**Eight-rotor camera drone with a three-axis gimbal**

**Who needs it**
- Small film crews, survey firms and college media departments, who buy from our catalogue.
- They want steady aerial pictures from a camera that they already own, and they repair their own equipment.
- Volume: 100 a year.

**Camera**
- Mirrorless camera with zoom, 1.0 kg. Body 124 mm wide and 93 mm high; lens 70 mm in diameter, its front 107 mm ahead of the tripod socket.
- 1/4-20 UNC tripod thread. Widest view 63° across and 50° high.
- Pan without end, roll 40° each way, tilt 30° up and 90° down, all at 120°/s.
- Nothing of the craft in shot with the lens level or lower, in any heading.
- No rotor vibration visible in the picture.

**Flight**
- Hovers for 10 minutes with the camera.
- Full thrust at least 1.8 times the take-off weight.
- Lands under control after one rotor fails.
- Holds position and heading by satellite and compass; their sensor survives a 20 N sideways knock.

**Size and mass**
- At most 1,600 mm across the turning rotors and 850 mm high, to fit upright in a van.
- Take-off mass at most 11 kg.

**Use and service**
- Outdoors in dry weather, 0 to 40 °C.
- Survives a 3 g landing, also when two feet touch first.
- Runs on the 22.2 V six-cell lithium packs that customers already charge off the craft; packs change without tools.
- A motor can be changed in the field with hand tools.

**Open**
- Layout, materials, processes and suppliers.

# The design

**What the brief asks of the structure**

A first estimate of take-off mass is 8.5 kg, but adding up the pieces gives 9.8 kg, so I size on 9.8 kg, or 96 N. Each rotor hovers at 12 N. A 3 g landing is 288 N: 96 N a foot on three feet, about 145 N on two. The camera presses on its tray with 30 N.

**Eight rotors in one plane**

Coaxial pairs on four arms would make a smaller craft, but each lower rotor works in the wake of the upper one. That costs roughly a fifth more power, and the ten minutes have no such reserve. The width allows a flat ring. With motors on a 525 mm radius and 381 mm propellers, neighbouring tips pass 21 mm apart, and the craft measures 2 × (525 + 190.5) = 1,431 mm.

An ideal 381 mm rotor needs 79 W for 12 N. At 58.5% overall efficiency that is 135 W, so eight rotors and 40 W of electronics take 1,120 W. Two 5 Ah packs hold 222 Wh; 85% of that lasts 10.1 minutes.

The propeller is a 15 x 5.5 on a 350 rpm/V motor. With an estimated thrust coefficient of 0.073 it gives 25 N at 6,910 rpm. Each speed controller limits its motor to 22 A, under the motor's 25 A rating, which allows (22 − 0.7) × 0.0273 = 0.58 N m.

If one rotor stops, the opposite one can run at 14 N and the other six at 7 to 17 N. Lift, pitch and yaw then balance, with no rotor near its limit.

**Arms between two plates**

Each arm is a bought carbon tube, 22 mm outside and 20 inside. At 32 N, a little more than full packs should give, the moment at the outer root clamp is 32 × 389 = 12.4 N m, or 38 MPa in the tube. Split clamps of 6061 hold it at radii of 63 and 136 mm between two centre plates, with screws through both plates.

Carbon plate would be lighter, but it must be routed with dust extraction. I laser-cut the large plates from 6061 sheet, 1.5 to 2.5 mm thick, and accept the mass. Small plates that are short or loaded in their own plane, and the two decks under the dome, are routed from phenolic laminate. Clamps are milled and posts turned. At 100 craft a year only the vacuum-formed dome needs a forming tool.

**Keeping the legs out of the picture**

Legs on the hub would have to retract, or they would cross the picture as the camera pans. I put them on the pan stage, 60° either side of the lens and one behind, so they turn with the camera.

The price is that landings pass through the pan bearings. On two feet the load acts 167 mm off the axis: 288 × 0.167 = 48 N m. Over 21 mm between bearing centres that is 2.3 kN on each 6805, against a static rating of about 2.6 kN. The leg tubes have 2 mm walls: at the outer root clamp 145 × 257 = 37 N m gives 65 MPa, where a 1 mm wall would see 112.

On two feet a leg's root clamp also passes an estimated 890 N to its pan plates. Two stainless M3 screws at 1.1 N m would grip with only 730 N, so these clamps have M3 screws of steel 12.9, with washers under their heads and nuts to spare the plates. At 1.65 N m each screw pulls with 2,750 N, and two of them, at a friction of 0.2, grip with 1,100 N. Even if all this pull went into the tube, its 2 mm wall would be squeezed less than an arm's 1 mm wall.

**Stopping vibration above the batteries**

Soft mounts at the camera alone would isolate little mass and add movement inside the control loop. I hang the batteries, gimbal and legs together from eight wire-rope isolators. Hovering rotors shake at 80 Hz, their blades at 160.

The 6 mm hanger posts pass 14 mm holes, which leaves 4 mm of sideways travel. In a landing the airframe sinks 6.6 mm before the rubber grommets of the two plates meet.

**Turning three axes**

*Pan.* About 3.8 kg turns, with an inertia of at most some 0.11 kg m². The motor's 0.33 N m alone would need 0.7 s to reach 120°/s. A 24 to 90 tooth belt gives 1.2 N m and 0.2 s. The large pulley is fixed under the battery deck and the motor walks round it. A slip ring in the hollow spindle allows endless turning.

*Roll.* The moving 2.0 kg, balanced to 1 mm, needs 0.02 N m to hold. The direct motor gives 0.3 N m, which leaves enough to reach 120°/s in less than 0.2 s. The beam sits 20 mm off the axis against the tilt motor's weight. Two of the posts that carry the motor stop the beam at 44.7°.

*Tilt.* The 1.33 kg cradle, balanced to 2 mm, needs 0.03 N m; the direct motor gives 0.33. Slots in the uprights and tray set the balance. The far side turns on the motor, the near side on a hollow stub in a 6700 bearing.

**Leads and the compass**

Motor leads run inside the arms, with a plug in each tip. The leads to the roll and tilt stages run down inside the down tubes. All but the roll motor's then cross the roll axis in a slack loop, and the sensor's lead and the camera's video lead enter the cradle through the stub's 7.5 mm bore. The gimbal draws 3.8 A at most; two 2 A slip-ring circuits serve each pole.

The compass stands on a mast almost 200 mm above the power board. A 20 N knock puts 1.6 N m into the 4 mm 7075 rod, about 250 MPa, which it survives. A metal disc bonded under the clear dome spreads the load.

**Assembly and repair**

The hub is built in a jig that sets each arm's length and twist. Battery bay, power board and avionics follow; then the pan stage slides onto its spindle and is held by one nut. The gimbal's down tubes go up into open clamps, and propellers go on last.

The arm's tip clamps close from below, independently of the screws that hold the motor's plate, so a motor comes off with the arm's twist still set. Packs slide in from the rear under straps.

**Check against the brief**

- Camera fit: met. The uprights are 206 mm apart for a 124 mm body, and the tray takes the 1/4-20 screw in a slot.
- Travel: met. Pan is endless, roll reaches 40° before its stops, and tilt reaches 30° up and 90° down.
- 120°/s on every axis: to be tested; the torque sums allow it.
- Clear picture: met with the craft level or leaning up to 7°, missed when it leans far in fast flight. The propeller tips stand 35° above the lens and the view ends at 25°. Tilting up by more than about 10°, or the craft pitching as far, brings rotors into the widest view. The flight controller therefore needs a filming mode, not specified yet, that limits the lean to 7°, where the tips still stand about 27° above the lens. The speed and wind that this leaves, and whether gusts push the craft past it, have to be found in flight.
- Vibration: to be tested.
- Ten-minute hover: to be tested. The sum gives 10.1 at 15 °C, with almost no reserve. At 40 °C thinner air takes 4% more rotor power and leaves 9.7, a miss that calls for larger packs or a lighter craft.
- Thrust of 1.8 times weight: to be tested on a thrust stand. The sum gives 2.1, and 1.9 at the 21 V landing voltage.
- One rotor out: to be tested; the thrust suffices.
- Position and heading: equipment fitted, to be tested in flight. 20 N knock: the rod holds by the sum above; the glued joints and the dome are to be tested.
- Size: met, 1,431 of 1,600 mm across and 755 of 850 mm high.
- Mass: met, 9.8 of 11 kg by the parts.
- 3 g landing on three feet: to be tested. A leg should buckle only near 550 N, and its root clamp passes an estimated 590 N against 1,100 N of grip.
- 3 g on two feet: to be tested. The root clamps grip firmly enough by the sum above, but the bearings' margin is thin. After a 3 g drop on two feet no leg tube may have slipped in its clamps, and the pan bearings must still run freely. The 48 N m also bends the perforated 2.5 mm battery deck round the spindle's head; that stress must be calculated first, and the deck thickened if it would yield.
- Dry weather: met, since nothing is sealed against rain and nothing has to be. 0 to 40 °C: to be tested.
- 22.2 V packs changed without tools: met for packs of 162 x 46 x 42 mm with EC5 connectors; customers must be asked whether theirs match. Motor change with hand tools: met, with a 10 mm spanner and 2 and 2.5 mm hexagon keys.
- 100 a year: not shown. One forming tool is enough, but 126 milled clamp halves a craft make 12,600 a year, and the machine and assembly hours are still to be added up.

The power circuits to the rotors have no fuse: a blown main fuse would stop all eight and drop the craft, and each speed controller already limits its own motor's current. A short in the pack leads, the board or a controller is still unprotected. This stays open: guarded pack leads and board conductors, and a fuse for each controller that would stop only one rotor, have to be designed before release.

design.py (build123d, millimetres) builds the pieces and their assembly, and ends with product, the parts list, where each made piece names the folder of its shop programs. Its other words: bodies: what moves as one, the first standing still; joins: how the copies of a body hold; joints: a tree, each at 0 in the pose drawn; flexible: thin and springy; couples: gears, screws, belts and cables; cables: drawn only; order: each copy with the way it comes from, and how far; show: about six seconds of the product at work; yearly: how many are made in a year; spec: the ratings, loads, sizes and flows of such a product; drives: what moves each axis; tools: tool points with their payload; balances: it walks, flies, swims or balances. Part 1 of 4:

FILE: design.py
"""Flat octocopter with a three-axis brushless camera gimbal."""

import math
from collections import defaultdict

from build123d import *


# ---- Stock and fasteners
TUBE_D, TUBE_WALL = 22, 1
LEG_TUBE_WALL = 2  # for a 3 g landing
HUB_T, PAN_T, BEAM_T, DECK_T, LEG_T = 1.5, 1.5, 2, 2.5, 2.5
PLATE_T, GIMBAL_T, TRAY_T, UPRIGHT_T = 2, 2.5, 3, 4  # laminate sheet
M3, M3_CORE, M3_CLOSE, M3_CLEAR = 3, 2.5, 3.2, 3.4
THREAD_DEPTH, CORE_DEPTH = 8, 11  # blind tapped holes
LEAD_IN, COUNTERSINK_D = 0.3, 6.8  # the countersink takes ISO 10642 M3
POST_D = 8
LARGE_WASHER, WASHER = (9, 0.8, 3.2), (7, 0.5, 3.2)  # M3, ISO 7093 and ISO 7089
DOWEL_D, DOWEL_L, DOWEL_SEAT, DOWEL_CLEAR = 2, 6, 2.05, 2.1  # ISO 2338, glued in its seat
HOOK_PAD = (16, 50, 2)  # both halves of a hook-and-loop pad
TIE_W, TIE_T, TIE_HOLE, TIE_HEAD = 2.5, 1, 3.2, (4.7, 5, 3.6)  # cable tie

# ---- Split clamps
CLAMP_T, CLAMP_GAP, CLAMP_CORNER = 6, 0.5, 1
ARM_CLAMP_W, ARM_CLAMP_H, ARM_CLAMP_PITCH = 33, 25, 27
CLAMP_W, CLAMP_H, CLAMP_PITCH = 38, 28, 31
CLAMP_FACE = 22  # square of tapped holes by which a clamp stands on a plate
SADDLE_H, SADDLE_WINDOW = 22, (20, 5)  # tube's axis to the camera tray

# ---- Arms and rotors
ARMS, ARM_Z, MOTOR_R = 8, 517.5, 525
ARM_STEP = 360 / ARMS
BAY = ARM_STEP / 2  # the bays lie midway between the arms
ARM_START, ARM_L = 55, 500
ROOT_CLAMPS = (63, 136)
TIP_CLAMP = 23.5  # each side of the motor's axis
MOTOR_PLATE_L, MOTOR_PLATE_W = 56, 35
PAD_D, PAD_T, LEAD_SLOT = 40, 4, 10
MOTOR_PCD = 25  # four M3, the usual face of a 35 mm outrunner
CAN_D, CAN_Z, CAN_TOP, PROP_SEAT, STUD_D, STUD_L = 42, 8.5, 33.5, 37, 6, 20
PROP_D, PROP_HUB_D, PROP_HUB_T, BLADE_LAND = 381, 18, 8, 0.8
PROP_PITCH = 140  # 5.5 inch
# radius, chord, blade angle, thickness, height of the chord's middle; beyond the root the angle follows from the pitch
BLADE_ROOT = [(2, 17, 0, 6.6, 2), (12, 17, 10, 6, 2.6), (24, 21, 23, 4.8, 4.6), (36, 27, 26, 4, 6.4)]
BLADE_SPAN = [(50, 32.5, 3.5, 7.2), (66, 34, 3.2, 7.4), (85, 32.5, 2.9, 7.4), (105, 29.5, 2.6, 7.6), (125, 26, 2.2, 7.8),
              (145, 22, 1.9, 8), (162, 18.5, 1.6, 8.2), (175, 15, 1.4, 8.4), (184, 11.5, 1.2, 8.5), (PROP_D / 2, 5, 1, 8.6)]
BLADE = BLADE_ROOT + [(r, chord, math.degrees(math.atan2(PROP_PITCH, 2 * math.pi * r)), thickness, height) for r, chord, thickness, height in BLADE_SPAN]
PROP_POSE = (-25, -51, 18, 72, 73, -31, 33, 22)
PROP_WASHER_D, PROP_WASHER_T = 18, 1.6  # ISO 7093 M6
GROMMET_LIP, GROMMET_BORE, GROMMET_RIB = 2.5, 14, 0.3  # the ribs stand so far over the tube's bore
MR30, MOTOR_PLUG_L, PHASE_PLUG_L = (12, 5.3), 24, 14  # section of the three-pole plugs; a mated pair and a plug alone
MOTOR_PLUG_R = ARM_START + ARM_L - MOTOR_PLUG_L / 2 - 2  # in the mouth of the arm's tip
COLLAR_L, BAND_L, HEADING_ARM, BANDS = 12, 36, 3, (282, 374, 460)
MARKER_L, MARKED_ARM, LIT_ARMS, STRIP = 20, 7, (5, 6), (53, 10, 2)

# ---- Hub
HUB_R, HUB_BORE = 142, 108
HUB_LOW = ARM_Z - ARM_CLAMP_H / 2  # inner faces of the centre plates
HUB_HIGH = ARM_Z + ARM_CLAMP_H / 2
HUB_TOP, TIP_TOP = HUB_HIGH + HUB_T, HUB_HIGH + PLATE_T
BAY_WINDOW, ARM_WINDOW, WINDOW_CORNER = (70, 114, 12), (70, 97, 12), 5  # from and to along the radius, and the spoke between two windows
SCALLOP_R, SCALLOP_W = 108, 58
ISOLATOR_R, ISOLATOR_L, BAR_T, LOOP_R, ROPE_D = 128, 54, 6, 16.5, 2.2
LOOPS, LOOP_LEAN, BAR_SCREW, FOOT_BAR_W, HEAD_BAR_W = (10.2, 16.6, 23), 4, 12.2, 20, 16
CRIMP = (3, 1)
HANGER_D, HANGER_HOLE = 6, 14  # the isolators have 4 mm to work in sideways
HANGER_TOP = HUB_LOW + 2 * LOOP_R
LAMP_R, LAMP_FOOT_H = 118, 8
HEAVY_LEAD_D, HUB_LEAD_R = 5, 98  # 10 AWG, led down through the lower centre plate

# ---- Battery bay and deck
DECK_ANGLE, DECK_Z, DECK_L, DECK_W = 315, 426.5, 184, 176
DECK_POST_L, WAIST_D, WAIST_L, WAIST_RAMP = 62, 5.5, 22, 3
DECK_POSTS = [(x, y) for x in (-67, 0, 67) for y in (-79, 0, 79)] + [(86, -40), (86, 40)]
CARRIER_Z, CARRIER_R = DECK_Z + DECK_T + DECK_POST_L, 140
HANGER_L = HANGER_TOP - CARRIER_Z - HUB_T
PACK_L, PACK_W, PACK_H, PACK_Y, PACK_PAD = 162, 46, 42, 40, (160, 36, 2)  # they lie on the deck, and slide in from the rear up to the front posts
PACK_Z, PACK_LEAD_Z, BALANCE_PLUG_Z = DECK_Z + DECK_T + PACK_PAD[2], 30, 10
STRAP_X, STRAP_SLOT_L, STRAP_SLOT = 72, 20, 3.4  # slots at both ends of the deck
STRAP_W, STRAP_T = 16, 1.2
CARRIER_BORE, CARRIER_SPOKE, CARRIER_BOSS = 166, 14, 44  # the inner root screws' tips dip in between the spokes
CARRIER_WINDOW_R, CARRIER_WINDOW = 106, (36, 22)
CARRIER_NOTCH_R, CARRIER_NOTCH_W = 128, 44
CARRIER_LEAD_R, SMALL_LEADS = 104, (26, 0)  # the flight leads come down beside the bay, the auxiliary lead and the gimbal's feed between the packs
TIE_R, TIE_SIDE = 130, 13  # the leads are tied under the carrier's rim, beside a hanger
EC5_PITCH, EC5_NOSE_D, EC5_BULLET_D, EC5_PLUG_L, EC5_SOCKET = 10, 8, 5, 17, (20, 10, 24)
PARK_ANGLE, PARK_R, PARK_MOUTH, PARK_PAD, AUX_PAD = 135, 118, 12, 19, (108, -14)  # the plugs are parked on pads under the carrier's rim
PLATE_GROMMET_HOLE, PLATE_GROMMET = 30, (24, 37, 2.2)  # bore, outside and lip
DECK_GRID, DECK_GRID_PITCH, DECK_WINDOWS, DECK_WINDOW = (14, 7), 8, (68, 128), (48, 30)
FEED_X, FEED_SLOT = 9, (17, 7)  # the gimbal's feed passes beside the middle post with its plug on
EDGING_T = 1  # rubber edging that lines this slot; it stretches over the plug

# ---- Electronics, dome and mast
POWER_BOARD_D, POWER_BOARD_T, POWER_POST_R, BOARD_SPACER = 170, 2.4, 76, 10
POWER_BOARD_Z = HUB_TOP + BOARD_SPACER
POWER_BOARD_TOP = POWER_BOARD_Z + POWER_BOARD_T
ESC_R, ESC_L, ESC_W, ESC_H, ESC_SOCKET_Z, ESC_SOCKET_DEPTH = 59, 42, 22, 10, 6, 4  # the motor's socket is in the outer end
PHASE_PLUG_R = ESC_R + ESC_L / 2 - ESC_SOCKET_DEPTH + PHASE_PLUG_L / 2
KEY_HOLE = 4.3  # a hexagon key reaches the inner root clamps through the board
ESC_PIN, ESC_PIN_HOLE, BATTERY_HOLE = (10, 7), 2.5, 5  # plated holes for the heavy leads
BATTERY_PAD_R, BATTERY_PAD_PITCH, BATTERY_BAYS = 27, 9, (67.5, 202.5)
OUTLET_R, AVIONICS_OUTLET, AUX_OUTLET, GIMBAL_OUTLET_R, GIMBAL_OUTLET = 26, 22.5, 337.5, 78, 112.5
LAMP_SOCKET, STRIP_SOCKET, SOCKET_H = (76, 19), (76, -19), 8  # JST PH, beside each speed controller; the height is that with its plug
DOME_POST_R, SPACER_L, SPACER_D = 90, 30, 6
DOME_DECK_Z, DOME_DECK_R = HUB_TOP + SPACER_L, 95
DOME_Z, DOME_H, DOME_WALL, DOME_CROWN = DOME_DECK_Z + PLATE_T, 84, 1, 9
DOME_SIDE = [(85.5, 0), (84, 30), (81.6, 32.5), (81, 37), (78.4, 39.5), (77.6, 43.5), (74.6, 46)]  # radius and height of the stepped skirt
DOME_SHOULDER = (48, 71)
DECK_HOLE_R, DECK_HOLE_D, RIBBON_HOLE = 40, 22, 28  # cable ways
DECK_VENTS, DECK_VENT_R, DECK_VENT = (45, 135), (34, 60), ((34, 16), (56, 30))  # behind the stack
TIER_R, TIER_POST_R, TIER_BORE, TIER_HOLE_R = 72, 66, 20, 53
TIER_Z = DOME_Z + SPACER_L
PILOT_CASE, PILOT_PITCH, PILOT_SOCKET_Z, BUFFER_H = (34, 50, 18), (22, 38), 11, 10  # the flight controller stands on four M3 buffers
STATUS_CASE, SATELLITE_CASE, RECEIVER_CASE, LINK_CASE, BUS_CASE = (20, 20, 10), (14, 44, 7), (20, 34, 10), (22, 34, 20), (18, 46, 17)
SOCKET_DEPTH, BUS_PITCH, SERVO_PLUG, SERVO_PLUG_IN = 1.5, 12, (8, 16, 3), 5
MAST_D, MAST_L, MAST_FOOT_D, MAST_FOOT_H, MAST_FOOT_SOCKET = 4, 76, 14, 22, 8
MAST_HEAD_D, MAST_HEAD_H, MAST_HEAD_SOCKET = 24, 10, 7
MAST_SOCKET_D, MAST_FOOT_THREAD = MAST_D + 0.1, 7.5
BACKING_D, BACKING_RIM, BACKING_BOSS, CROWN_HOLE = 44, 0.8, 12, 12.5  # a disc under the crown; the mast's foot is screwed onto its boss
MAST_DOWEL, MAST_DOWEL_DEPTH, DOME_DOWEL = (0, 3.8), 3.5, (0, DOME_POST_R)  # they give the compass its heading, and the dome one way to go on
PUCK_D, PUCK_H = 54, 14

# ---- Pan stage and legs
PAN_POSE, LEG_Z, LEGS = 318.5, 372, (60, 180, 300)
PAN_LOW, PAN_HIGH = LEG_Z - CLAMP_H / 2, LEG_Z + CLAMP_H / 2  # inner faces of the pan plates
PAN_CLAMPS, LEG_CLAMPS, LEG_TUBE_START, LEG_TUBE_L = (36, 78), (167, 191), 30, 166
PAN_POSTS, GUARD_POST, GUARD_SPACER = ((95, 51), (-22, 62)), (62, 42), 20
PAN_CABLE_HOLE, PAN_LEAD_HOLE, CABLE_HOLE_D, BELT_TAKE_UP = (-90, 38), 38, 13, 5
CABLE_GROMMET = (10, 17, 1.5)  # bore, outside and lip
PAN_WINDOW_D = 28  # one at each leg tube, between its clamps
PAN_SLOT_X, PAN_SLOT = -114, (46, 20)  # between the down tubes
PAN_OUTLINE = [(102, 58), (60, 63), (23, 85), (-27, 69), (-58, 48), (-146, 48)]
GUARD_OUTLINE, GUARD_WINDOW = [(93, 11), (66, 48), (55, 48)], [(61, 12), (82, 12), (61, 36)]
BELT_PITCH, BELT_TEETH, BELT_W, BELT_PLD, PINION_TEETH, PULLEY_TEETH = 3, 125, 6, 0.38, 24, 90  # HTD 3M
GROOVE_DEPTH, GROOVE_R, GROOVE_FLANK, GROOVE_TIP_R = 1.25, 0.93, 8, 0.3  # HTD 3M groove: a round root, flanks that open by so many degrees, rounded tips
TOOTH_H, TOOTH_R, TOOTH_ROOT_R, BELT_BACK = 1.17, 0.86, 0.3, 1.2  # HTD 3M belt
PAN_MOTOR_X = 96.8  # the 375 mm belt's centre distance
BELT_PHASE = (DECK_ANGLE - PAN_POSE) * PULLEY_TEETH / 360 % 1
PULLEY_Z, PULLEY_T, PULLEY_WINDOWS, PULLEY_WINDOW_D, PULLEY_WINDOW_R = 394, 8, 8, 18, 29
PINION_FOOT_D, PINION_FOOT_T, PINION_NECK_D, PINION_SHOULDER_T, FLANGE_D, FLANGE_T = 46, 3, 20, 2, 29, 1
SPINDLE_HEAD_D, SPINDLE_PCD, SPINDLE_RECESS_D, SPINDLE_FLOOR, SPINDLE_PILOT_D = 48, 40, 32, 6, 28
SPINDLE_THREAD, SPINDLE_THREAD_L, SPINDLE_END, SPINDLE_BORE = 24, 8, 348.5, 15.5  # M24 x 1
SPINDLE_HOLLOW, SPINDLE_HOLES, SPINDLE_HOLE_D = (19, 36), 16, 6  # lightening: a wider bore under the slip ring, and a ring of holes between the head's screws
SLIP_RING_D, SLIP_RING_L, SLIP_FLANGE_D, SLIP_FLANGE_T, SLIP_SCREW_R, SLIP_THREAD = 15.4, 20, 28, 1.5, 11, 6
SLIP_ROTOR_D, SLIP_ROTOR_OUT, FEED_CLIP = 6, 5, (-8, 50)  # the rotor's free leads turn it from a clip under the pan stage
PAN_NUT_D, PAN_NUT_AF, PAN_NUT_L, PAN_NUT_COLLAR, PAN_NUT_RELIEF = 34, 30, 9, 3, (25.2, 2)
PAN_LOCK_Z, PAN_LOCK_L = (PAN_NUT_COLLAR + PAN_NUT_L) / 2, 5  # the nut's set screw
PAN_BEARING, ROLL_BEARING, IDLER_BEARING = (25, 37, 7), (12, 21, 5), (10, 15, 4)  # 6805, 6801, 6700
RING = {25: 28.8, 12: 14.9, 10: 11.9}  # outside of a bearing's inner ring
PAN_HOUSING_D, PAN_HOUSING_PCD, ROLL_HOUSING_D, ROLL_HOUSING_PCD = 51, 44, 35, 28
PAN_WAIST, ROLL_WAIST = (40, 7), (24, 6)  # a housing's diameter between its bearings, and the thickness of its flanges
FOOT_R, FOOT_D, FOOT_W, FOOT_BOSS = 335, 26, 9, 8
FOOT_HOLES, FOOT_HOLE_D, FOOT_HOLE_R = 6, 2.5, 7
LEG_DROP = LEG_Z - FOOT_D / 2
LEG_LEAN = 1.4  # the two plates of a leg close in towards the foot
LEG_SPACERS, LEG_SPACER_DROP = (252, 268), 190
LEG_TOP, LEG_HEAD, LEG_KNEE, LEG_TIP, LEG_SLOT, LEG_EYE = 21, (150, 199), -6, 5.5, (20, 5), 9
LEG_WINDOWS = ([(170, -21), (201, -21), (261, -178), (248, -178)], [(258.5, -199), (270.5, -199), (287.5, -247), (283, -247)])
GIMBAL_BOARD, GIMBAL_BOARD_X, GIMBAL_BOARD_HOLES, BOARD_T = (76, 60), -28, [(x, y) for x in (-61, -11) for y in (-25, 25)], 1.6
GIMBAL_BOARD_SHIFT = -34  # the board stands aft, and leaves the pan nut open
GIMBAL_PLUGS = {"slip ring": (4, 0), "bench supply": (4, 18), "pan motor": (4, -18),
                "tilt motor": (-60, 16), "roll motor": (-60, 6), "sensor": (-60, -5.5), "video sender": (-60, -16)}

# ---- Gimbal motors: can, stator, stack, base, teeth, poles, overhang of the coils
BIG_MOTOR, SMALL_MOTOR = (88, 80, 8, 58, 36, 42, 2), (64, 56, 12, 50, 24, 22, 1.2)
GIMBAL_MOTOR_H, MOTOR_BORE, STATOR_SQUARE, ROTOR_SQUARE, ROTOR_PCD = 24, 12.6, 28, 18, 38
SHAFT_CLEAR, SPIGOT_L, PILOT_PLAY = MOTOR_BORE + 4, 2, 0.04

# ---- Roll cage and beam
AXIS_Z, ROLL_POSE = 170, 1.6
DOWN_X, DOWN_Y, DOWN_BOTTOM, DOWN_L = -123, 30.5, 95, 300
STOP_RING = (25, 5, TUBE_D + 0.1)  # bonded on the down tubes: the gimbal hangs on shoulders
CAGE_W, CAGE_CLAMPS, CAGE_WINDOW_AT, CAGE_WINDOW = 102, (23, -70), (32.5, -38), (50, 22)
CAGE_FRONT, CAGE_REAR = DOWN_X + CLAMP_H / 2, DOWN_X - CLAMP_H / 2  # inner faces of the cage plates
ROLL_POSTS = [(-12, -47), (12, -47), (0, -56)]  # the outer two are the roll stops: the rear beam plate meets them at 45 deg each way
ROLL_PLATE_OUTLINE = [(-22, 22), (-22, -30), (-18, -63), (18, -63), (22, -30), (22, 22)]
BEAM_Y, BEAM_L, BEAM_H, BEAM_CROWN, SIDE_Y = -20, 308, 42, 7, 132
BEAM_NOSE, RIDGE_TOP, RIDGE_FOOT = 6, 45, 110
BEAM_FRONT, BEAM_REAR = -98.5, -147.5  # inner faces of the beam plates
ROLL_FLANGE_D, ROLL_FLANGE_T, ROLL_FLANGE_PCD, ROLL_TIP_D, ROLL_TIP_L = 30, 5.5, 22, 8, 4.5
ROLL_PILOT_D, ROLL_PILOT_L, ROLL_SPIGOT_L, ROLL_SPIGOT_FLOOR, M4_CLEAR = 10, 1.8, 5.5, 3, 4.5
ROLL_THREAD = (4, 3.3, 11)  # size, core and depth in the shaft's tip
ROLL_STATOR_X = BEAM_REAR - BEAM_T - GIMBAL_MOTOR_H
ROLL_POST_L = CAGE_REAR - GIMBAL_T - ROLL_STATOR_X
SIDE_START, NEAR_TUBE_L, FAR_TUBE_L = -152, 207, 162
CLIPS, CLIP, CLIP_WAY = (26, 72), (8, 10, 5.5), (6, 3.2)  # hold the leads on the front beam plate, each side of the roll axis
CROSSING_Y, CROSSING_CLIP_Z, CROSSING_Z = -122, -14, -28  # two leads pass under both beam plates here, outboard of all that the cage sweeps
LEVEL_Y, LEVEL_Z, LEVEL_L, LEVEL_W, LEVEL_FOOT, VIAL_D, VIAL_L = 78, 27, 34, 11, 13, 9, 28  # the vial stands above the rear beam plate, and its foot is stuck on the inner face
SENDER_Y, SENDER_CASE, SENDER_TIE_Y, SENDER_TIE_RISE = -92, (24, 40, 12), -101, 1.2

# ---- Tilt mount and cradle
TILT_X, TILT_POSE = 67, 3.5
CHEEK_CLAMPS, CHEEK_EARS, CHEEK_REAR_POST = (-96, -63), [(-4, 49), (-38, 34)], (-52, 0)  # about the tilt axis
CHEEK_OUTLINE = [(2, 55.5, 6), (-14, 54, 30), (-42, 40, 8), (-57, 22.5, 34), (CHEEK_CLAMPS[0] - 7, 22, 3)]  # corners and their radii: two ears, and a scallop down to the tail
CHEEK_NOSE, CHEEK_OPENING_D, CHEEK_WINDOW_D = [(27, 13, 16), (4, 31, 20)], 86, 16
CHEEK_VENTS, CHEEK_VENT_R, CHEEK_VENT_D = (115, 160, 200, 245), 35, 15  # behind the motor
IDLER_L, IDLER_H, IDLER_BORE, IDLER_SEAT = 24, 32, 13, IDLER_BEARING[1] - 0.015  # a press fit, N7
CRADLE_Y, CROSS_DROP = 103, 60  # inner faces of the uprights; cross tube under the axis
UPRIGHT_W, UPRIGHT_TOP, UPRIGHT_FOOT_W, UPRIGHT_SLOT = 31, 104, 40, (-14, 66)
UPRIGHT_FOOT_H, UPRIGHT_FLARE, UPRIGHT_HOLES = 32, 10, {6: [(0, -28)], 5: [(-8, -41), (8, -41)]}
LEAD_HOLE, LEAD_TRAVEL = 8, (-5, 12)  # the leads' slot follows the balance setting
TILT_HUB_D, TILT_HUB_BORE, STUB_FLANGE_T, STUB_SEAT_L, STUB_BORE = 32, 9, 6, 7, 7.5
TILT_HUB_L = SIDE_Y + CLAMP_H / 2 - GIMBAL_MOTOR_H - CRADLE_Y - UPRIGHT_T
STUB_NECK_L = SIDE_Y - CLAMP_H / 2 - CRADLE_Y - UPRIGHT_T - STUB_FLANGE_T
CAMERA_X, CAMERA_Y, SADDLE_Y = -34, 9, 30
TRAY_L, TRAY_W, TRAY_PAD_W, TRAY_PAD_T = 112, 74, 66, 1.5
TRIPOD_D, TRIPOD_SLOT = 6.35, 24  # 1/4-20 UNC tripod screw
TRAY_Z = SADDLE_H - CROSS_DROP
CAMERA_Z = TRAY_Z + TRAY_T + TRAY_PAD_T
SENSOR_BOARD, SENSOR_X = (20, 30), 46

# ---- Camera, about its tripod socket: the lens looks along +x, and the grip is at -y
CAMERA_BACK, CAMERA_FRONT, CAMERA_RIGHT, CAMERA_LEFT, GRIP_INSIDE = -21, 12, -68, 56, -43
# Plans of the body: height, forward fall in degrees, how far the outline is drawn in, and the grip's front
CAMERA_FOOT = [(0, 0, 2.5, 28.5), (1.2, 0, 0.6, 28.5), (3.5, 0, 0, 28.5)]
CAMERA_WALL = [CAMERA_FOOT[-1], (20, 0, 0, 29), (38, 2, 0, 30), (50, 6, 0, 29), (62, 9, 0, 31)]
CAMERA_CAP = [(62, 9, 0.6, 31), (66, 10, 0.9, 30.5), (69.5, 11, 2.8, 29.5), (71.5, 11, 6.5, 29)]
# Sections of the finder and flash housing: x, height and half width of its foot, and of its top
FINDER = [(-28, 64, 25, 87, 16), (-20, 61, 34, 91, 18.5), (-1, 59, 38, 92, 20), (15, 59, 37, 93, 20), (23, 63, 32, 93, 19.5), (28, 71, 25, 91.5, 18.5), (31, 78, 20, 89, 17)]
EYECUP, HOT_SHOE, MODE_DIAL, FOCUS_DIAL, SHUTTER = (-38, 76, 41, 26), (-10, 90.5, 20, 21), (-1, -40, 81, 22.5), (1, 41, 77, 19), (15, -54, 69, 15)  # place and size
LENS_Z, LENS_D, MOUNT_X, LENS_L, ZOOM_RING, FOCUS_RING = 38, 70, 26, 81, (25, 61), (64, 72)
GLASS_D, GLASS_X, GLASS_L, LIGHT_PATH_D = 46, 58, 16, 43  # the front group and the bore behind it
BAND_W, BAND_X, BAND_FOOT_X = 13.5, 65.5, 62  # the rubber band, on the lens and under the tray
TRIGGER, TRIGGER_AT = (10, 8, 28), (CAMERA_FRONT, 43, 55)

UP = (Align.CENTER, Align.CENTER, Align.MIN)
DOWN = (Align.CENTER, Align.CENTER, Align.MAX)


def polar(radius, angle):
    return radius * math.cos(math.radians(angle)), radius * math.sin(math.radians(angle))


def ring_of(radius, count, start=0.0):
    return [polar(radius, start + 360 * k / count) for k in range(count)]


def square_of(side, x=0.0, y=0.0):
    return [(x + i * side / 2, y + j * side / 2) for i in (-1, 1) for j in (-1, 1)]


def both_sides(points):
    return [*points, *((x, -y, *more) for x, y, *more in reversed(points))]


def turned_to(angle, x, y):
    c, s = polar(1, angle)
    return x * c - y * s, x * s + y * c


def anticlockwise(points):
    area = sum(a[0] * b[1] - a[1] * b[0] for a, b in zip(points, [*points[1:], points[0]]))
    return points if area > 0 else points[::-1]


def rounded(points, radius):
    """A polygon with all its corners rounded."""
    with BuildSketch(mode=Mode.PRIVATE) as outline:
        Polygon(*anticlockwise(points), align=None)
        fillet(outline.vertices(), radius)
    return outline.sketch


def contoured(corners):
    """A polygon whose corners (x, y, radius) are each rounded by their own radius."""
    with BuildSketch(mode=Mode.PRIVATE) as outline:
        Polygon(*anticlockwise([corner[:2] for corner in corners]), align=None)
        for x, y, radius in corners:
            fillet(outline.vertices().sort_by_distance((x, y, 0))[0], radius)
    return outline.sketch


def wedge_window(inner, outer, spoke):
    """A window on the x axis, between two of the hub's eight spokes."""
    half = lambda r: r * math.tan(math.radians(BAY)) - spoke / 2 / math.cos(math.radians(BAY))
    return rounded(both_sides([(inner, half(inner)), (outer, half(outer))]), WINDOW_CORNER)


def half_section(points):
    """The half section of a round piece, from (radius, z) corners."""
    with BuildSketch(Plane.XZ, mode=Mode.PRIVATE) as section:
        Polygon(*points, align=None)
    return section.sketch


def holes(points, diameter=M3_CLEAR):
    """Round holes in the sketch being drawn."""
    add([Pos(*point) * Face(Wire.make_circle(diameter / 2)) for point in points], mode=Mode.SUBTRACT)


def bore(points, diameter, z0, z1):
    """Holes along z in the part being built."""
    add([Solid.make_cylinder(diameter / 2, abs(z1 - z0), Plane((*point, min(z0, z1)))) for point in points], mode=Mode.SUBTRACT)


def tapped(points, z, way, size=M3, core=M3_CORE, depth=THREAD_DEPTH):
    """Blind tapped holes from the face at z, with the drilled core beyond the thread."""
    bore(points, size, z, z + way * depth)
    bore(points, core, z, z + way * (depth + CORE_DEPTH - THREAD_DEPTH))


def pair_across(radius, angle, pitch):
    return [turned_to(angle, radius, side * pitch / 2) for side in (-1, 1)]


def leg_gap(drop):
    """Half the room between a leg's plates, so far under the leg tube."""
    return CLAMP_H / 2 - drop * math.tan(math.radians(LEG_LEAN))


def pulley_radius(teeth):
    return teeth * BELT_PITCH / (2 * math.pi) - BELT_PLD


INNER_ROOT_SCREWS, ROOT_SCREWS = ([p for k in range(ARMS) for p in pair_across(r, k * ARM_STEP, ARM_CLAMP_PITCH)] for r in ROOT_CLAMPS)
BAR_SCREWS = [p for k in range(ARMS) for p in pair_across(ISOLATOR_R, BAY + k * ARM_STEP, 2 * BAR_SCREW)]
TIES = [(BATTERY_BAYS[0], -TIE_SIDE, 2), (BATTERY_BAYS[1], TIE_SIDE, 2), (AUX_OUTLET, -TIE_SIDE, 1)]  # bay, place across it, and number of leads
TIE_HOLES = [turned_to(bay - DECK_ANGLE, TIE_R, y + side * (leads * HEAVY_LEAD_D + TIE_T) / 2) for bay, y, leads in TIES for side in (-1, 1)]
HUB_LEADS, CARRIER_LEADS = [polar(HUB_LEAD_R, bay) for bay in BATTERY_BAYS], [polar(CARRIER_LEAD_R, bay - DECK_ANGLE) for bay in BATTERY_BAYS]
HUB_WINDOWS = [bay for bay in (BAY + k * ARM_STEP for k in range(ARMS)) if bay not in BATTERY_BAYS]
HANGERS, DOME_POSTS = ring_of(ISOLATOR_R, ARMS, BAY), ring_of(DOME_POST_R, ARMS, BAY)
POWER_POSTS, TIER_POSTS = ring_of(POWER_POST_R, 4, BAY + ARM_STEP), ring_of(TIER_POST_R, 4)
PILOT_SCREWS = [(i * PILOT_PITCH[0] / 2, j * PILOT_PITCH[1] / 2) for i in (-1, 1) for j in (-1, 1)]
BUFFERS = [turned_to(DECK_ANGLE, *p) for p in PILOT_SCREWS]
MOTOR_SCREWS, TIP_SCREWS = ring_of(MOTOR_PCD / 2, 4, 45), [p for x in (-TIP_CLAMP, TIP_CLAMP) for p in pair_across(x, 0, ARM_CLAMP_PITCH)]
SPINDLE_SCREWS, SLIP_SCREWS, ROTOR_SCREWS = ring_of(SPINDLE_PCD / 2, 4, 45), both_sides([(0, SLIP_SCREW_R)]), ring_of(ROTOR_PCD / 2, 8)
SPINDLE_LIGHTENING = [p for p in ring_of(SPINDLE_PCD / 2, SPINDLE_HOLES) if all(math.dist(p, screw) > 1 for screw in SPINDLE_SCREWS)]
INNER_PAN_SCREWS, PAN_SCREWS = ([p for a in LEGS for p in pair_across(r, a, CLAMP_PITCH)] for r in PAN_CLAMPS)
PAN_CABLE_WAYS = [*both_sides([PAN_CABLE_HOLE]), (PAN_LEAD_HOLE, 0)]
PAN_HOUSING_SCREWS, ROLL_HOUSING_SCREWS = ring_of(PAN_HOUSING_PCD / 2, 4, 45), ring_of(ROLL_HOUSING_PCD / 2, 4)
DOWN_TUBES = both_sides([(DOWN_X, DOWN_Y)])
DOWN_SCREWS = [(u, v) for x, y in DOWN_TUBES for u, v in square_of(CLAMP_FACE, x, y) if abs(v) < abs(y)]  # in the inner halves only
GIMBAL_BOARD_SCREWS = [(x + GIMBAL_BOARD_SHIFT, y) for x, y in GIMBAL_BOARD_HOLES]
CAGE_SCREWS = [(y + side * CLAMP_PITCH / 2, z) for _, y in DOWN_TUBES for z in CAGE_CLAMPS for side in (-1, 1)]
SIDE_TUBES = [(BEAM_Y + side * SIDE_Y, 0) for side in (-1, 1)]
BEAM_SEAT_SCREWS, BEAM_CAP_SCREWS = ([(u, v) for y, z in SIDE_TUBES for u, v in square_of(CLAMP_FACE, y, z) if (abs(u) > abs(y)) == outer] for outer in (False, True))
ROLL_FLANGE_SCREWS, ROLL_ROTOR_SCREWS = ring_of(ROLL_FLANGE_PCD / 2, 4, 45), ring_of(ROTOR_PCD / 2, 4, 45)
CHEEK_SCREWS = [p for x in CHEEK_CLAMPS for p in pair_across(x, 0, CLAMP_PITCH)]
CHEEK_POSTS = [*both_sides(CHEEK_EARS), CHEEK_REAR_POST]
LEG_SCREWS = [p for r in LEG_CLAMPS for p in pair_across(r, 0, CLAMP_PITCH)]
TRAY_SCREWS = [(i * CLAMP_PITCH / 2, j * SADDLE_Y) for i in (-1, 1) for j in (-1, 1)]
HEAD_SEAT = 0.04  # a head or spacer end stands this far off a leaning leg plate at its centre
LEG_SPACER_L, FOOT_L = (round(2 * (leg_gap(drop) - HEAD_SEAT), 1) for drop in (LEG_SPACER_DROP, LEG_DROP))


# ======== Tubes and clamps
def tube(length, wall=TUBE_WALL):
    with BuildPart() as piece:
        with BuildSketch():
            Circle(TUBE_D / 2)
            Circle(TUBE_D / 2 - wall, mode=Mode.SUBTRACT)
        extrude(amount=length)
        chamfer(piece.edges().filter_by(GeomType.CIRCLE).group_by(SortBy.RADIUS)[-1], LEAD_IN)
    return piece.part


def make_arm_tube():
    return tube(ARM_L)


def make_leg_tube():
    return tube(LEG_TUBE_L, LEG_TUBE_WALL)


def make_down_tube():
    return tube(DOWN_L)


def make_near_side_tube():
    return tube(NEAR_TUBE_L)


def make_far_side_tube():
    return tube(FAR_TUBE_L)


def make_cross_tube():
    return tube(2 * CRADLE_Y)


def clamp_half(width, back, pitch, hole, face_holes=False, lean=0.0, window=None):
    """Half a split clamp: the tube runs along z, the half lies towards +y, its back is the face at y = back."""
    rise = width / 2 * math.tan(math.radians(lean))
    with BuildPart() as half:
        with BuildSketch() as outline:
            Polygon((-width / 2, CLAMP_GAP / 2), (width / 2, CLAMP_GAP / 2), (width / 2, back + rise), (-width / 2, back - rise), align=None)
            fillet(outline.vertices().sort_by(Axis.Y)[2:], CLAMP_CORNER)
            Circle(TUBE_D / 2, mode=Mode.SUBTRACT)
            if face_holes:
                holes([(x, y) for x, y in square_of(CLAMP_FACE) if y > 0], M3)
            if window:
                with Locations((0, (TUBE_D / 2 + back) / 2)):
                    SlotOverall(*window, mode=Mode.SUBTRACT)
        extrude(amount=CLAMP_T / 2, both=True)
        with Locations(Plane.XZ), Locations((-pitch / 2, 0), (pitch / 2, 0)):
            Hole(hole / 2)
    return half.part


def make_arm_clamp():
    return clamp_half(ARM_CLAMP_W, ARM_CLAMP_H / 2, ARM_CLAMP_PITCH, M3_CLOSE)


def make_tapped_arm_clamp():
    return clamp_half(ARM_CLAMP_W, ARM_CLAMP_H / 2, ARM_CLAMP_PITCH, M3)


def make_gimbal_clamp():
    return clamp_half(CLAMP_W, CLAMP_H / 2, CLAMP_PITCH, M3_CLOSE, face_holes=True)


def make_tapped_gimbal_clamp():
    return clamp_half(CLAMP_W, CLAMP_H / 2, CLAMP_PITCH, M3, face_holes=True)


def make_leg_clamp():
    return clamp_half(CLAMP_W, CLAMP_H / 2, CLAMP_PITCH, M3_CLOSE, lean=LEG_LEAN)


def make_tapped_leg_clamp():
    return clamp_half(CLAMP_W, CLAMP_H / 2, CLAMP_PITCH, M3, lean=LEG_LEAN)


def make_tray_saddle():
    return clamp_half(CLAMP_W, SADDLE_H, CLAMP_PITCH, M3, window=SADDLE_WINDOW)


# ======== Plates
def make_lower_centre_plate():
    with BuildPart() as plate:
        with BuildSketch():
            Circle(HUB_R)
            Circle(HUB_BORE / 2, mode=Mode.SUBTRACT)
            window = wedge_window(*BAY_WINDOW)
            with Locations(*[Rot(0, 0, bay) for bay in HUB_WINDOWS]):
                add(window, mode=Mode.SUBTRACT)
            holes(HUB_LEADS, PLATE_GROMMET_HOLE)  # the flight leads
            holes(HANGERS, HANGER_HOLE)
            holes(INNER_ROOT_SCREWS + ROOT_SCREWS + BAR_SCREWS)
        extrude(amount=HUB_T)
    return plate.part


def make_upper_centre_plate():
    with BuildPart() as plate:
        with BuildSketch() as outline:
            Circle(HUB_R)
            with PolarLocations(SCALLOP_R + SCALLOP_W / 2, ARMS, BAY):
                RectangleRounded(SCALLOP_W, SCALLOP_W, 6, mode=Mode.SUBTRACT)  # room for the isolators
            fillet([v for v in outline.vertices() if math.hypot(v.X, v.Y) > HUB_R - 0.1 and abs(v.Y) > 1], 3)
            Circle(HUB_BORE / 2, mode=Mode.SUBTRACT)
            window = wedge_window(*ARM_WINDOW)
            with PolarLocations(0, ARMS):
                add(window, mode=Mode.SUBTRACT)
            holes(INNER_ROOT_SCREWS + ROOT_SCREWS + DOME_POSTS + POWER_POSTS)
        extrude(amount=HUB_T)
    return plate.part


def make_motor_plate():
    with BuildPart() as plate:
        with BuildSketch() as outline:
            RectangleRounded(MOTOR_PLATE_L, MOTOR_PLATE_W, 4)
            Circle(PAD_D / 2)
            fillet([v for v in outline.vertices() if abs(v.X) < PAD_D / 2 - 1], 6)
            holes([(0, 0)], LEAD_SLOT)
            holes(MOTOR_SCREWS + TIP_SCREWS)
        extrude(amount=PLATE_T)
    return plate.part


def make_motor_pad():
    with BuildPart() as pad:
        with BuildSketch() as outline:
            Circle(PAD_D / 2)
            SlotCenterPoint((PAD_D / 2, 0), (0, 0), LEAD_SLOT, mode=Mode.SUBTRACT)  # the leads leave here
            fillet(outline.vertices().group_by(Axis.X)[-1], 1.5)
            holes(MOTOR_SCREWS)
        extrude(amount=PAD_T)
    return pad.part


def make_carrier_plate():
    with BuildPart() as plate:
        with BuildSketch() as outline:
            Circle(CARRIER_R)
            with PolarLocations(CARRIER_NOTCH_R + CARRIER_NOTCH_W / 2, ARMS):
                RectangleRounded(CARRIER_NOTCH_W, CARRIER_NOTCH_W, 3, mode=Mode.SUBTRACT)
            fillet([v for v in outline.vertices() if math.hypot(v.X, v.Y) > CARRIER_R - 0.1], 3)
            Circle(CARRIER_BORE / 2, mode=Mode.SUBTRACT)
            with PolarLocations(0, 2, 0, 180):
                Rectangle(CARRIER_BORE + CARRIER_SPOKE, CARRIER_SPOKE)
            with Locations(SMALL_LEADS):
                Circle(CARRIER_BOSS / 2)
            fillet([v for v in outline.vertices() if abs(math.hypot(v.X, v.Y) - CARRIER_BORE / 2) < 0.1], WINDOW_CORNER)
            with PolarLocations(CARRIER_WINDOW_R, 3, 90, 270):
                SlotOverall(*CARRIER_WINDOW, rotation=90, mode=Mode.SUBTRACT)
            holes([*CARRIER_LEADS, SMALL_LEADS], PLATE_GROMMET_HOLE)
            holes(TIE_HOLES, TIE_HOLE)
            holes(HANGERS + DECK_POSTS)
        extrude(amount=HUB_T)
    return plate.part


def make_battery_deck():
    grid = [tuple(p.position)[:2] for p in GridLocations(DECK_GRID_PITCH, DECK_GRID_PITCH, *DECK_GRID) if p.position.length > SPINDLE_HEAD_D / 2 + 2]
    with BuildPart() as deck:
        with BuildSketch():
            RectangleRounded(DECK_L, DECK_W, 14)
            with GridLocations(*DECK_WINDOWS, 2, 2):
                SlotOverall(*DECK_WINDOW, mode=Mode.SUBTRACT)
            with GridLocations(2 * STRAP_X, 2 * PACK_Y, 2, 2), GridLocations(1, PACK_W + STRAP_SLOT, 1, 2):
                SlotOverall(STRAP_SLOT_L, STRAP_SLOT, mode=Mode.SUBTRACT)
            holes(grid)
            with Locations((FEED_X, 0)):
                SlotOverall(*FEED_SLOT, rotation=90, mode=Mode.SUBTRACT)
            holes(DECK_POSTS + SPINDLE_SCREWS)
        extrude(amount=DECK_T)
    return deck.part


def make_dome_deck():
    with BuildPart() as deck:
        with BuildSketch():
            Circle(DOME_DECK_R)
            holes([(0, 0)], RIBBON_HOLE)
            holes(ring_of(DECK_HOLE_R, 4), DECK_HOLE_D)
            for angle, radius, vent in zip(DECK_VENTS, DECK_VENT_R, DECK_VENT):
                with Locations(polar(radius, angle)):
                    SlotOverall(*vent, rotation=angle + 90, mode=Mode.SUBTRACT)
            holes([DOME_DOWEL], DOWEL_SEAT)
            holes(DOME_POSTS + TIER_POSTS)
        extrude(amount=PLATE_T)
    return deck.part


def make_tier_plate():
    with BuildPart() as tier:
        with BuildSketch():
            Circle(TIER_R)
            holes([(0, 0)], TIER_BORE)
            holes(ring_of(TIER_HOLE_R, 4, 45), DECK_HOLE_D)
            holes(TIER_POSTS + BUFFERS)
        extrude(amount=PLATE_T)
    return tier.part


def pan_plate_holes():
    holes([(0, 0)], PAN_BEARING[1] - 3)  # the rim keeps the bearing's outer ring
    holes(DOWN_TUBES, TUBE_D + 0.4)
    holes(both_sides([PAN_CABLE_HOLE]) + ring_of(PAN_LEAD_HOLE, len(LEGS)), CABLE_HOLE_D)
    holes([polar(sum(PAN_CLAMPS) / 2, a) for a in LEGS], PAN_WINDOW_D)
    add(Pos(PAN_SLOT_X, 0) * SlotOverall(*PAN_SLOT, mode=Mode.PRIVATE), mode=Mode.SUBTRACT)
    holes(INNER_PAN_SCREWS + PAN_SCREWS + PAN_HOUSING_SCREWS + DOWN_SCREWS + both_sides([*PAN_POSTS, GUARD_POST]))


def make_lower_pan_plate():
    with BuildPart() as plate:
        with BuildSketch():
            add(rounded(both_sides([(PAN_MOTOR_X + 25, 20), *PAN_OUTLINE]), 6))
            pan_plate_holes()
            holes([(PAN_MOTOR_X, 0)], SHAFT_CLEAR)
            with Locations(*square_of(STATOR_SQUARE, PAN_MOTOR_X)):
                SlotCenterToCenter(BELT_TAKE_UP, M3_CLEAR, mode=Mode.SUBTRACT)
            holes(GIMBAL_BOARD_SCREWS)
        extrude(amount=PAN_T)
    return plate.part


def make_upper_pan_plate():
    with BuildPart() as plate:
        with BuildSketch() as outline:
            add(rounded(both_sides(PAN_OUTLINE), 6))
            holes([(PAN_MOTOR_X, 0)], BIG_MOTOR[0] + 1)
            fillet([v for v in outline.vertices().group_by(Axis.X)[-1] if abs(v.Y) < BIG_MOTOR[0] / 2 + 1], 2)
            pan_plate_holes()
        extrude(amount=PAN_T)
    return plate.part

def make_belt_guard():
    with BuildPart() as guard:
        with BuildSketch():
            add(rounded(both_sides(GUARD_OUTLINE), 4))
            for side in (-1, 1):
                add(rounded([(x, side * y) for x, y in GUARD_WINDOW], 2), mode=Mode.SUBTRACT)
            holes(both_sides([GUARD_POST]))
        extrude(amount=GIMBAL_T)
    return guard.part


def make_leg_plate():
    inner, outer = LEG_HEAD
    slant = 1 / math.cos(math.radians(LEG_LEAN))
    foot = (FOOT_R, -LEG_DROP * slant)
    with BuildPart() as plate:
        with BuildSketch() as outline:
            with BuildLine():
                heel, toe = (Vector(foot) + Vector(polar(LEG_TIP, a)) for a in (207, 20))
                Polyline(toe, (outer, LEG_TOP), (inner, LEG_TOP), (inner, LEG_KNEE), heel)
                ThreePointArc(heel, Vector(foot) + Vector(polar(LEG_TIP, 295)), toe)
            make_face()
            fillet(outline.vertices().sort_by(Axis.Y)[2:], 3)
            for window, corner in zip(LEG_WINDOWS, (3.5, 1.7)):
                add(rounded(window, corner), mode=Mode.SUBTRACT)
            with Locations(*[(r, 0) for r in LEG_CLAMPS]):
                SlotOverall(*LEG_SLOT, rotation=90, mode=Mode.SUBTRACT)
            holes([(sum(LEG_CLAMPS) / 2, 0)], LEG_EYE)
            holes([*LEG_SCREWS, foot, *((r, -LEG_SPACER_DROP * slant) for r in LEG_SPACERS)])
        extrude(amount=LEG_T)
    return plate.part


def make_cage_plate():
    top, bottom = CAGE_CLAMPS[0] + 5, CAGE_CLAMPS[1] - 5
    with BuildPart() as plate:
        with BuildSketch():
            with Locations((0, (top + bottom) / 2)):
                RectangleRounded(CAGE_W, top - bottom, 3)
            with Locations((0, CAGE_WINDOW_AT[1])), GridLocations(2 * CAGE_WINDOW_AT[0], 1, 2, 1):
                SlotOverall(*CAGE_WINDOW, rotation=90, mode=Mode.SUBTRACT)
            holes([(0, 0)], ROLL_BEARING[1] - 3)  # the rim keeps the bearing's outer ring
            holes(CAGE_SCREWS + ROLL_HOUSING_SCREWS + ROLL_POSTS)
        extrude(amount=GIMBAL_T)
    return plate.part


def beam_plate(pilot, screws, crown):
    """About the roll axis; x runs across the gimbal."""
    left, right, half = BEAM_Y - BEAM_L / 2, BEAM_Y + BEAM_L / 2, BEAM_H / 2
    with BuildPart() as plate:
        with BuildSketch() as outline:
            with BuildLine():
                ThreePointArc((left + BEAM_NOSE, half), (left, 0), (left + BEAM_NOSE, -half))
                Line((left + BEAM_NOSE, -half), (right - BEAM_NOSE, -half))
                ThreePointArc((right - BEAM_NOSE, -half), (right, 0), (right - BEAM_NOSE, half))
                ridge = [(RIDGE_FOOT, half), (RIDGE_TOP, half + crown), (-RIDGE_TOP, half + crown), (-RIDGE_FOOT, half)] if crown else []
                Polyline((right - BEAM_NOSE, half), *ridge, (left + BEAM_NOSE, half))
            make_face()
            fillet(outline.vertices().filter_by(lambda v: abs(v.X - BEAM_Y) > BEAM_L / 2 - BEAM_NOSE - 1), 3)
            holes(SIDE_TUBES, TUBE_D + 0.4)
            holes([(0, 0)], pilot)
            holes(BEAM_SEAT_SCREWS + BEAM_CAP_SCREWS + screws)
        extrude(amount=BEAM_T)
    return plate.part


def make_front_beam_plate():
    return beam_plate(ROLL_BEARING[0], ROLL_FLANGE_SCREWS, 0)


def make_rear_beam_plate():
    return beam_plate(ROLL_PILOT_D, ROLL_ROTOR_SCREWS, BEAM_CROWN)


def make_roll_motor_plate():
    with BuildPart() as plate:
        with BuildSketch():
            add(rounded(ROLL_PLATE_OUTLINE, 7))
            holes([(0, 0)], SHAFT_CLEAR)
            holes(square_of(STATOR_SQUARE) + ROLL_POSTS)
        extrude(amount=GIMBAL_T)
    return plate.part


def make_outer_cheek():
    with BuildPart() as cheek:
        with BuildSketch():
            add(contoured(both_sides(CHEEK_NOSE + CHEEK_OUTLINE)))
            holes([(0, 0)], SHAFT_CLEAR)
            holes([polar(CHEEK_VENT_R, a) for a in CHEEK_VENTS], CHEEK_VENT_D)
            holes([(sum(CHEEK_CLAMPS) / 2, 0)], CHEEK_WINDOW_D)
            holes(square_of(STATOR_SQUARE) + CHEEK_POSTS + CHEEK_SCREWS)
        extrude(amount=GIMBAL_T)
    return cheek.part


def make_inner_cheek():
    with BuildPart() as cheek:
        with BuildSketch() as outline:
            add(contoured(both_sides(CHEEK_OUTLINE)))
            Circle(CHEEK_OPENING_D / 2, mode=Mode.SUBTRACT)
            fillet([v for v in outline.vertices().group_by(Axis.X)[-1] if abs(v.Y) < CHEEK_OPENING_D / 2], 4)
            holes([(sum(CHEEK_CLAMPS) / 2, 0)], CHEEK_WINDOW_D)
            holes(CHEEK_POSTS + CHEEK_SCREWS)
        extrude(amount=GIMBAL_T)
    return cheek.part


def make_upright():
    low, high = UPRIGHT_SLOT
    side, foot, heel = UPRIGHT_W / 2, UPRIGHT_FOOT_W / 2, UPRIGHT_FOOT_H / 2 - CROSS_DROP
    with BuildPart() as upright:
        with BuildSketch() as outline:
            with BuildLine():
                flank = [(side, UPRIGHT_TOP - side), (side, heel + UPRIGHT_FLARE), (foot, heel), (foot, heel - UPRIGHT_FOOT_H)]
                Polyline(*flank, *((-x, y) for x, y in reversed(flank)))
                ThreePointArc((-side, UPRIGHT_TOP - side), (0, UPRIGHT_TOP), flank[0])
            make_face()
            fillet(outline.vertices().sort_by(Axis.Y)[:6], 3)
            with Locations((0, (low + high) / 2)), GridLocations(ROTOR_SQUARE, 1, 2, 1):
                SlotCenterToCenter(high - low, M3_CLEAR, rotation=90, mode=Mode.SUBTRACT)  # to balance the camera
            with Locations((0, sum(LEAD_TRAVEL) / 2)):
                SlotCenterToCenter(LEAD_TRAVEL[1] - LEAD_TRAVEL[0], LEAD_HOLE, rotation=90, mode=Mode.SUBTRACT)
            for diameter, points in UPRIGHT_HOLES.items():
                holes(points, diameter)
            holes([(0, -CROSS_DROP)], TUBE_D - 2 * TUBE_WALL)
            holes(square_of(CLAMP_FACE, 0, -CROSS_DROP))
        extrude(amount=UPRIGHT_T)
    return upright.part


def make_clamp_disc():
    with BuildPart() as disc:
        with BuildSketch():
            Circle(TILT_HUB_D / 2 + 1)
            holes([(0, 0)], LEAD_HOLE)
            holes(square_of(ROTOR_SQUARE))
        extrude(amount=GIMBAL_T)
    return disc.part


def make_camera_tray():
    with BuildPart() as tray:
        with BuildSketch():
            RectangleRounded(TRAY_L, TRAY_W, 2.5)
            with Locations((CAMERA_X, 0)):
                SlotOverall(TRIPOD_SLOT, TRIPOD_D + 0.25, mode=Mode.SUBTRACT)
        extrude(amount=TRAY_T)
        with Locations(*[(x, y, TRAY_T) for x, y in TRAY_SCREWS]):
            CounterSinkHole(M3_CLEAR / 2, COUNTERSINK_D / 2, counter_sink_angle=90)
    return tray.part


def make_tray_pad():
    with BuildPart() as pad:
        with BuildSketch():
            RectangleRounded(TRAY_L - 2, TRAY_PAD_W, 2)
            with Locations((CAMERA_X, 0)):
                SlotOverall(TRIPOD_SLOT + 2, TRIPOD_D + 2, mode=Mode.SUBTRACT)
        extrude(amount=TRAY_PAD_T)
    return pad.part


# ======== Turned and milled pieces
def barrel(diameter, length, inside=0.0, edge=LEAD_IN):
    """The half section of a plain round piece with broken edges."""
    r, i = diameter / 2, inside / 2
    return [(i, 0), (r - edge, 0), (r, edge), (r, length - edge), (r - edge, length), (i, length)]


def post(outline, length):
    with BuildPart() as piece:
        revolve(half_section(outline), Axis.Z)
        tapped([(0, 0)], 0, 1)
        tapped([(0, 0)], length, -1)
    return piece.part


def make_deck_post():
    r, waist, low, high = POST_D / 2, WAIST_D / 2, (DECK_POST_L - WAIST_L) / 2, (DECK_POST_L + WAIST_L) / 2
    ends = barrel(POST_D, DECK_POST_L)
    return post([*ends[:3], (r, low - WAIST_RAMP), (waist, low), (waist, high), (r, high + WAIST_RAMP), *ends[3:]], DECK_POST_L)


def make_hanger_post():
    return post(barrel(HANGER_D, HANGER_L), HANGER_L)


def make_frame_post():
    return post(barrel(POST_D, CLAMP_H), CLAMP_H)


def make_roll_post():
    return post(barrel(POST_D, ROLL_POST_L), ROLL_POST_L)


def sleeve(diameter, length, inside, edge=LEAD_IN):
    with BuildPart() as piece:
        revolve(half_section(barrel(diameter, length, inside, edge)), Axis.Z)
    return piece.part


def make_leg_spacer():
    return sleeve(SPACER_D, LEG_SPACER_L, M3)


def make_pan_spacer():
    return sleeve(RING[PAN_BEARING[0]] - 0.1, CLAMP_H - 2 * PAN_BEARING[2], PAN_BEARING[0] + 0.1, 0.1)


def make_roll_spacer():
    return sleeve(RING[ROLL_BEARING[0]] - 0.1, CLAMP_H - 2 * ROLL_BEARING[2], ROLL_BEARING[0] + 0.1, 0.1)


def make_roll_collar():
    return sleeve(RING[ROLL_BEARING[0]] - 0.1, CAGE_REAR - BEAM_REAR, ROLL_BEARING[0] + 0.1, 0.1)


def make_stop_ring():
    return sleeve(*STOP_RING, 0.1)


def make_foot():
    with BuildPart() as foot:
        Cylinder(FOOT_D / 2, FOOT_W)
        fillet(foot.edges().filter_by(GeomType.CIRCLE), 3.5)
        Cylinder(FOOT_BOSS / 2, FOOT_L)
        Hole(M3_CLOSE / 2)
        with PolarLocations(FOOT_HOLE_R, FOOT_HOLES):
            Hole(FOOT_HOLE_D / 2)
    return foot.part


def make_mast_foot():
    r = MAST_FOOT_D / 2
    with BuildPart() as foot:
        revolve(half_section([(0, 0), (r - LEAD_IN, 0), (r, LEAD_IN), (r, 7), (4.5, MAST_FOOT_H), (0, MAST_FOOT_H)]), Axis.Z)
        tapped([(0, 0)], 0, 1, depth=MAST_FOOT_THREAD)
        bore([(0, 0)], MAST_SOCKET_D, MAST_FOOT_H, MAST_FOOT_H - MAST_FOOT_SOCKET)
        bore([MAST_DOWEL], DOWEL_SEAT, 0, MAST_DOWEL_DEPTH)
    return foot.part


def make_mast():
    with BuildPart() as rod:
        Cylinder(MAST_D / 2, MAST_L, align=UP)
    return rod.part


def make_mast_head():
    r = MAST_HEAD_D / 2
    with BuildPart() as head:
        revolve(half_section([(0, 0), (3.3, 0), (5, MAST_HEAD_H - 1.5), (r, MAST_HEAD_H - 1.5), (r, MAST_HEAD_H), (0, MAST_HEAD_H)]), Axis.Z)
        bore([(0, 0)], MAST_SOCKET_D, 0, MAST_HEAD_SOCKET)
    return head.part


def make_pan_spindle():
    """z = 0 is the face on the pulley."""
    level = PULLEY_Z + PULLEY_T
    top, shoulder, seat_end, end = DECK_Z - level, PAN_HIGH - level, PAN_LOW + 0.3 - level, SPINDLE_END - level
    head, pilot, seat, thread = SPINDLE_HEAD_D / 2, SPINDLE_PILOT_D / 2 - 0.01, PAN_BEARING[0] / 2, SPINDLE_THREAD / 2
    with BuildPart() as spindle:
        revolve(half_section([(0, end), (thread - 0.6, end), (thread, end + 0.6), (thread, seat_end), (seat, seat_end + 0.5), (seat, shoulder),
                              (pilot - LEAD_IN, shoulder), (pilot, shoulder + LEAD_IN), (pilot, 0), (head - LEAD_IN, 0), (head, LEAD_IN),
                              (head, top - LEAD_IN), (head - LEAD_IN, top), (0, top)]), Axis.Z)
        bore([(0, 0)], SPINDLE_RECESS_D, top, SPINDLE_FLOOR)
        bore([(0, 0)], SPINDLE_BORE, top, end)
        bore([(0, 0)], SPINDLE_HOLLOW[0], end, end + SPINDLE_HOLLOW[1])
        bore(SPINDLE_LIGHTENING, SPINDLE_HOLE_D, top, 0)
        tapped(SLIP_SCREWS, SPINDLE_FLOOR, -1, depth=SLIP_THREAD)
        bore(SPINDLE_SCREWS, M3_CLEAR, top, 0)
    return spindle.part


def make_pan_nut():
    """Its collar, at z = 0, bears on the lower bearing's inner ring."""
    r, collar = PAN_NUT_D / 2, RING[PAN_BEARING[0]] / 2 - 0.05
    with BuildPart() as nut:
        revolve(half_section([(0, 0), (collar, 0), (collar, PAN_NUT_COLLAR), (r, PAN_NUT_COLLAR), (r, PAN_NUT_L - LEAD_IN), (r - LEAD_IN, PAN_NUT_L), (0, PAN_NUT_L)]), Axis.Z)
        Box(PAN_NUT_AF, 2 * PAN_NUT_D, 3 * PAN_NUT_L, mode=Mode.INTERSECT)  # spanner flats
        bore([(0, 0)], SPINDLE_THREAD, 0, PAN_NUT_L)
        bore([(0, 0)], PAN_NUT_RELIEF[0], 0, PAN_NUT_RELIEF[1])
        with Locations(Location((0, 0, PAN_LOCK_Z), (-90, 0, 0))):
            Cylinder(M3 / 2, r + 1, align=UP, mode=Mode.SUBTRACT)  # for the set screw
    return nut.part


def housing(diameter, seat, screws, waist, flange):
    """A spool: each flange holds a bearing, and is tapped through for a plate."""
    ends, r = barrel(diameter, CLAMP_H, seat), diameter / 2
    with BuildPart() as piece:
        revolve(half_section([*ends[:3], (r, flange), (waist / 2, flange), (waist / 2, CLAMP_H - flange), (r, CLAMP_H - flange), *ends[3:]]), Axis.Z)
        chamfer([e for e in piece.edges().filter_by(GeomType.CIRCLE) if abs(e.radius - seat / 2) < 0.01], LEAD_IN)
        bore(screws, M3, 0, CLAMP_H)
    return piece.part


def make_pan_housing():
    return housing(PAN_HOUSING_D, PAN_BEARING[1], PAN_HOUSING_SCREWS, *PAN_WAIST)


def make_roll_housing():
    return housing(ROLL_HOUSING_D, ROLL_BEARING[1], ROLL_HOUSING_SCREWS, *ROLL_WAIST)


def groove_centre(teeth):
    """The radius on which the grooves' round roots have their centres."""
    return pulley_radius(teeth) - GROOVE_DEPTH + GROOVE_R


def toothed(teeth):
    """The section of an HTD 3M pulley, with a groove on the x axis."""
    outside, centre = pulley_radius(teeth), Vector(groove_centre(teeth), 0)
    start = centre + Vector(polar(GROOVE_R, 90 + GROOVE_FLANK))
    mouth = start + Vector(polar(GROOVE_DEPTH, GROOVE_FLANK))
    with BuildSketch(mode=Mode.PRIVATE) as groove:
        with BuildLine():
            Polyline(*both_sides([(start.X, start.Y), (mouth.X, mouth.Y)]))
            ThreePointArc(start, centre - Vector(GROOVE_R, 0), (start.X, -start.Y))
        make_face()
    with BuildSketch(mode=Mode.PRIVATE) as section:
        Circle(outside)
        with PolarLocations(0, teeth):
            add(groove.sketch, mode=Mode.SUBTRACT)
        fillet([v for v in section.vertices() if math.hypot(v.X, v.Y) > outside - 0.01], GROOVE_TIP_R)
    return section.sketch


def make_pan_pulley():
    with BuildPart() as pulley:
        with BuildSketch():
            add(toothed(PULLEY_TEETH))
            holes([(0, 0)], SPINDLE_PILOT_D)
            holes(ring_of(PULLEY_WINDOW_R, PULLEY_WINDOWS, 180 / PULLEY_WINDOWS), PULLEY_WINDOW_D)
            holes(SPINDLE_SCREWS, M3)
        extrude(amount=PULLEY_T)
    return pulley.part


PINION_H = PULLEY_Z + PULLEY_T - PAN_LOW - GIMBAL_MOTOR_H


def make_pan_pinion():
    """z = 0 is the face on the motor; a spigot centres it in the hollow shaft."""
    root, foot, spigot = PINION_H - PULLEY_T, PINION_FOOT_D / 2, (MOTOR_BORE - PILOT_PLAY) / 2
    with BuildPart() as pinion:
        revolve(half_section([(0, -SPIGOT_L), (spigot - LEAD_IN, -SPIGOT_L), (spigot, LEAD_IN - SPIGOT_L), (spigot, 0), (foot, 0), (foot, PINION_FOOT_T), (PINION_NECK_D / 2, PINION_FOOT_T),
                              (PINION_NECK_D / 2, root - PINION_SHOULDER_T), (FLANGE_D / 2, root - PINION_SHOULDER_T), (FLANGE_D / 2, root), (0, root)]), Axis.Z)
        with BuildSketch(Plane.XY.offset(root)):
            add(toothed(PINION_TEETH))
        extrude(amount=PULLEY_T)
        tapped([(0, 0)], PINION_H, -1)
        bore(ROTOR_SCREWS, M3_CLEAR, 0, PINION_FOOT_T)
    return pinion.part


def make_pinion_flange():
    with BuildPart() as flange:
        with BuildSketch():
            Circle(FLANGE_D / 2)
            holes([(0, 0)])
        extrude(amount=FLANGE_T)
    return flange.part
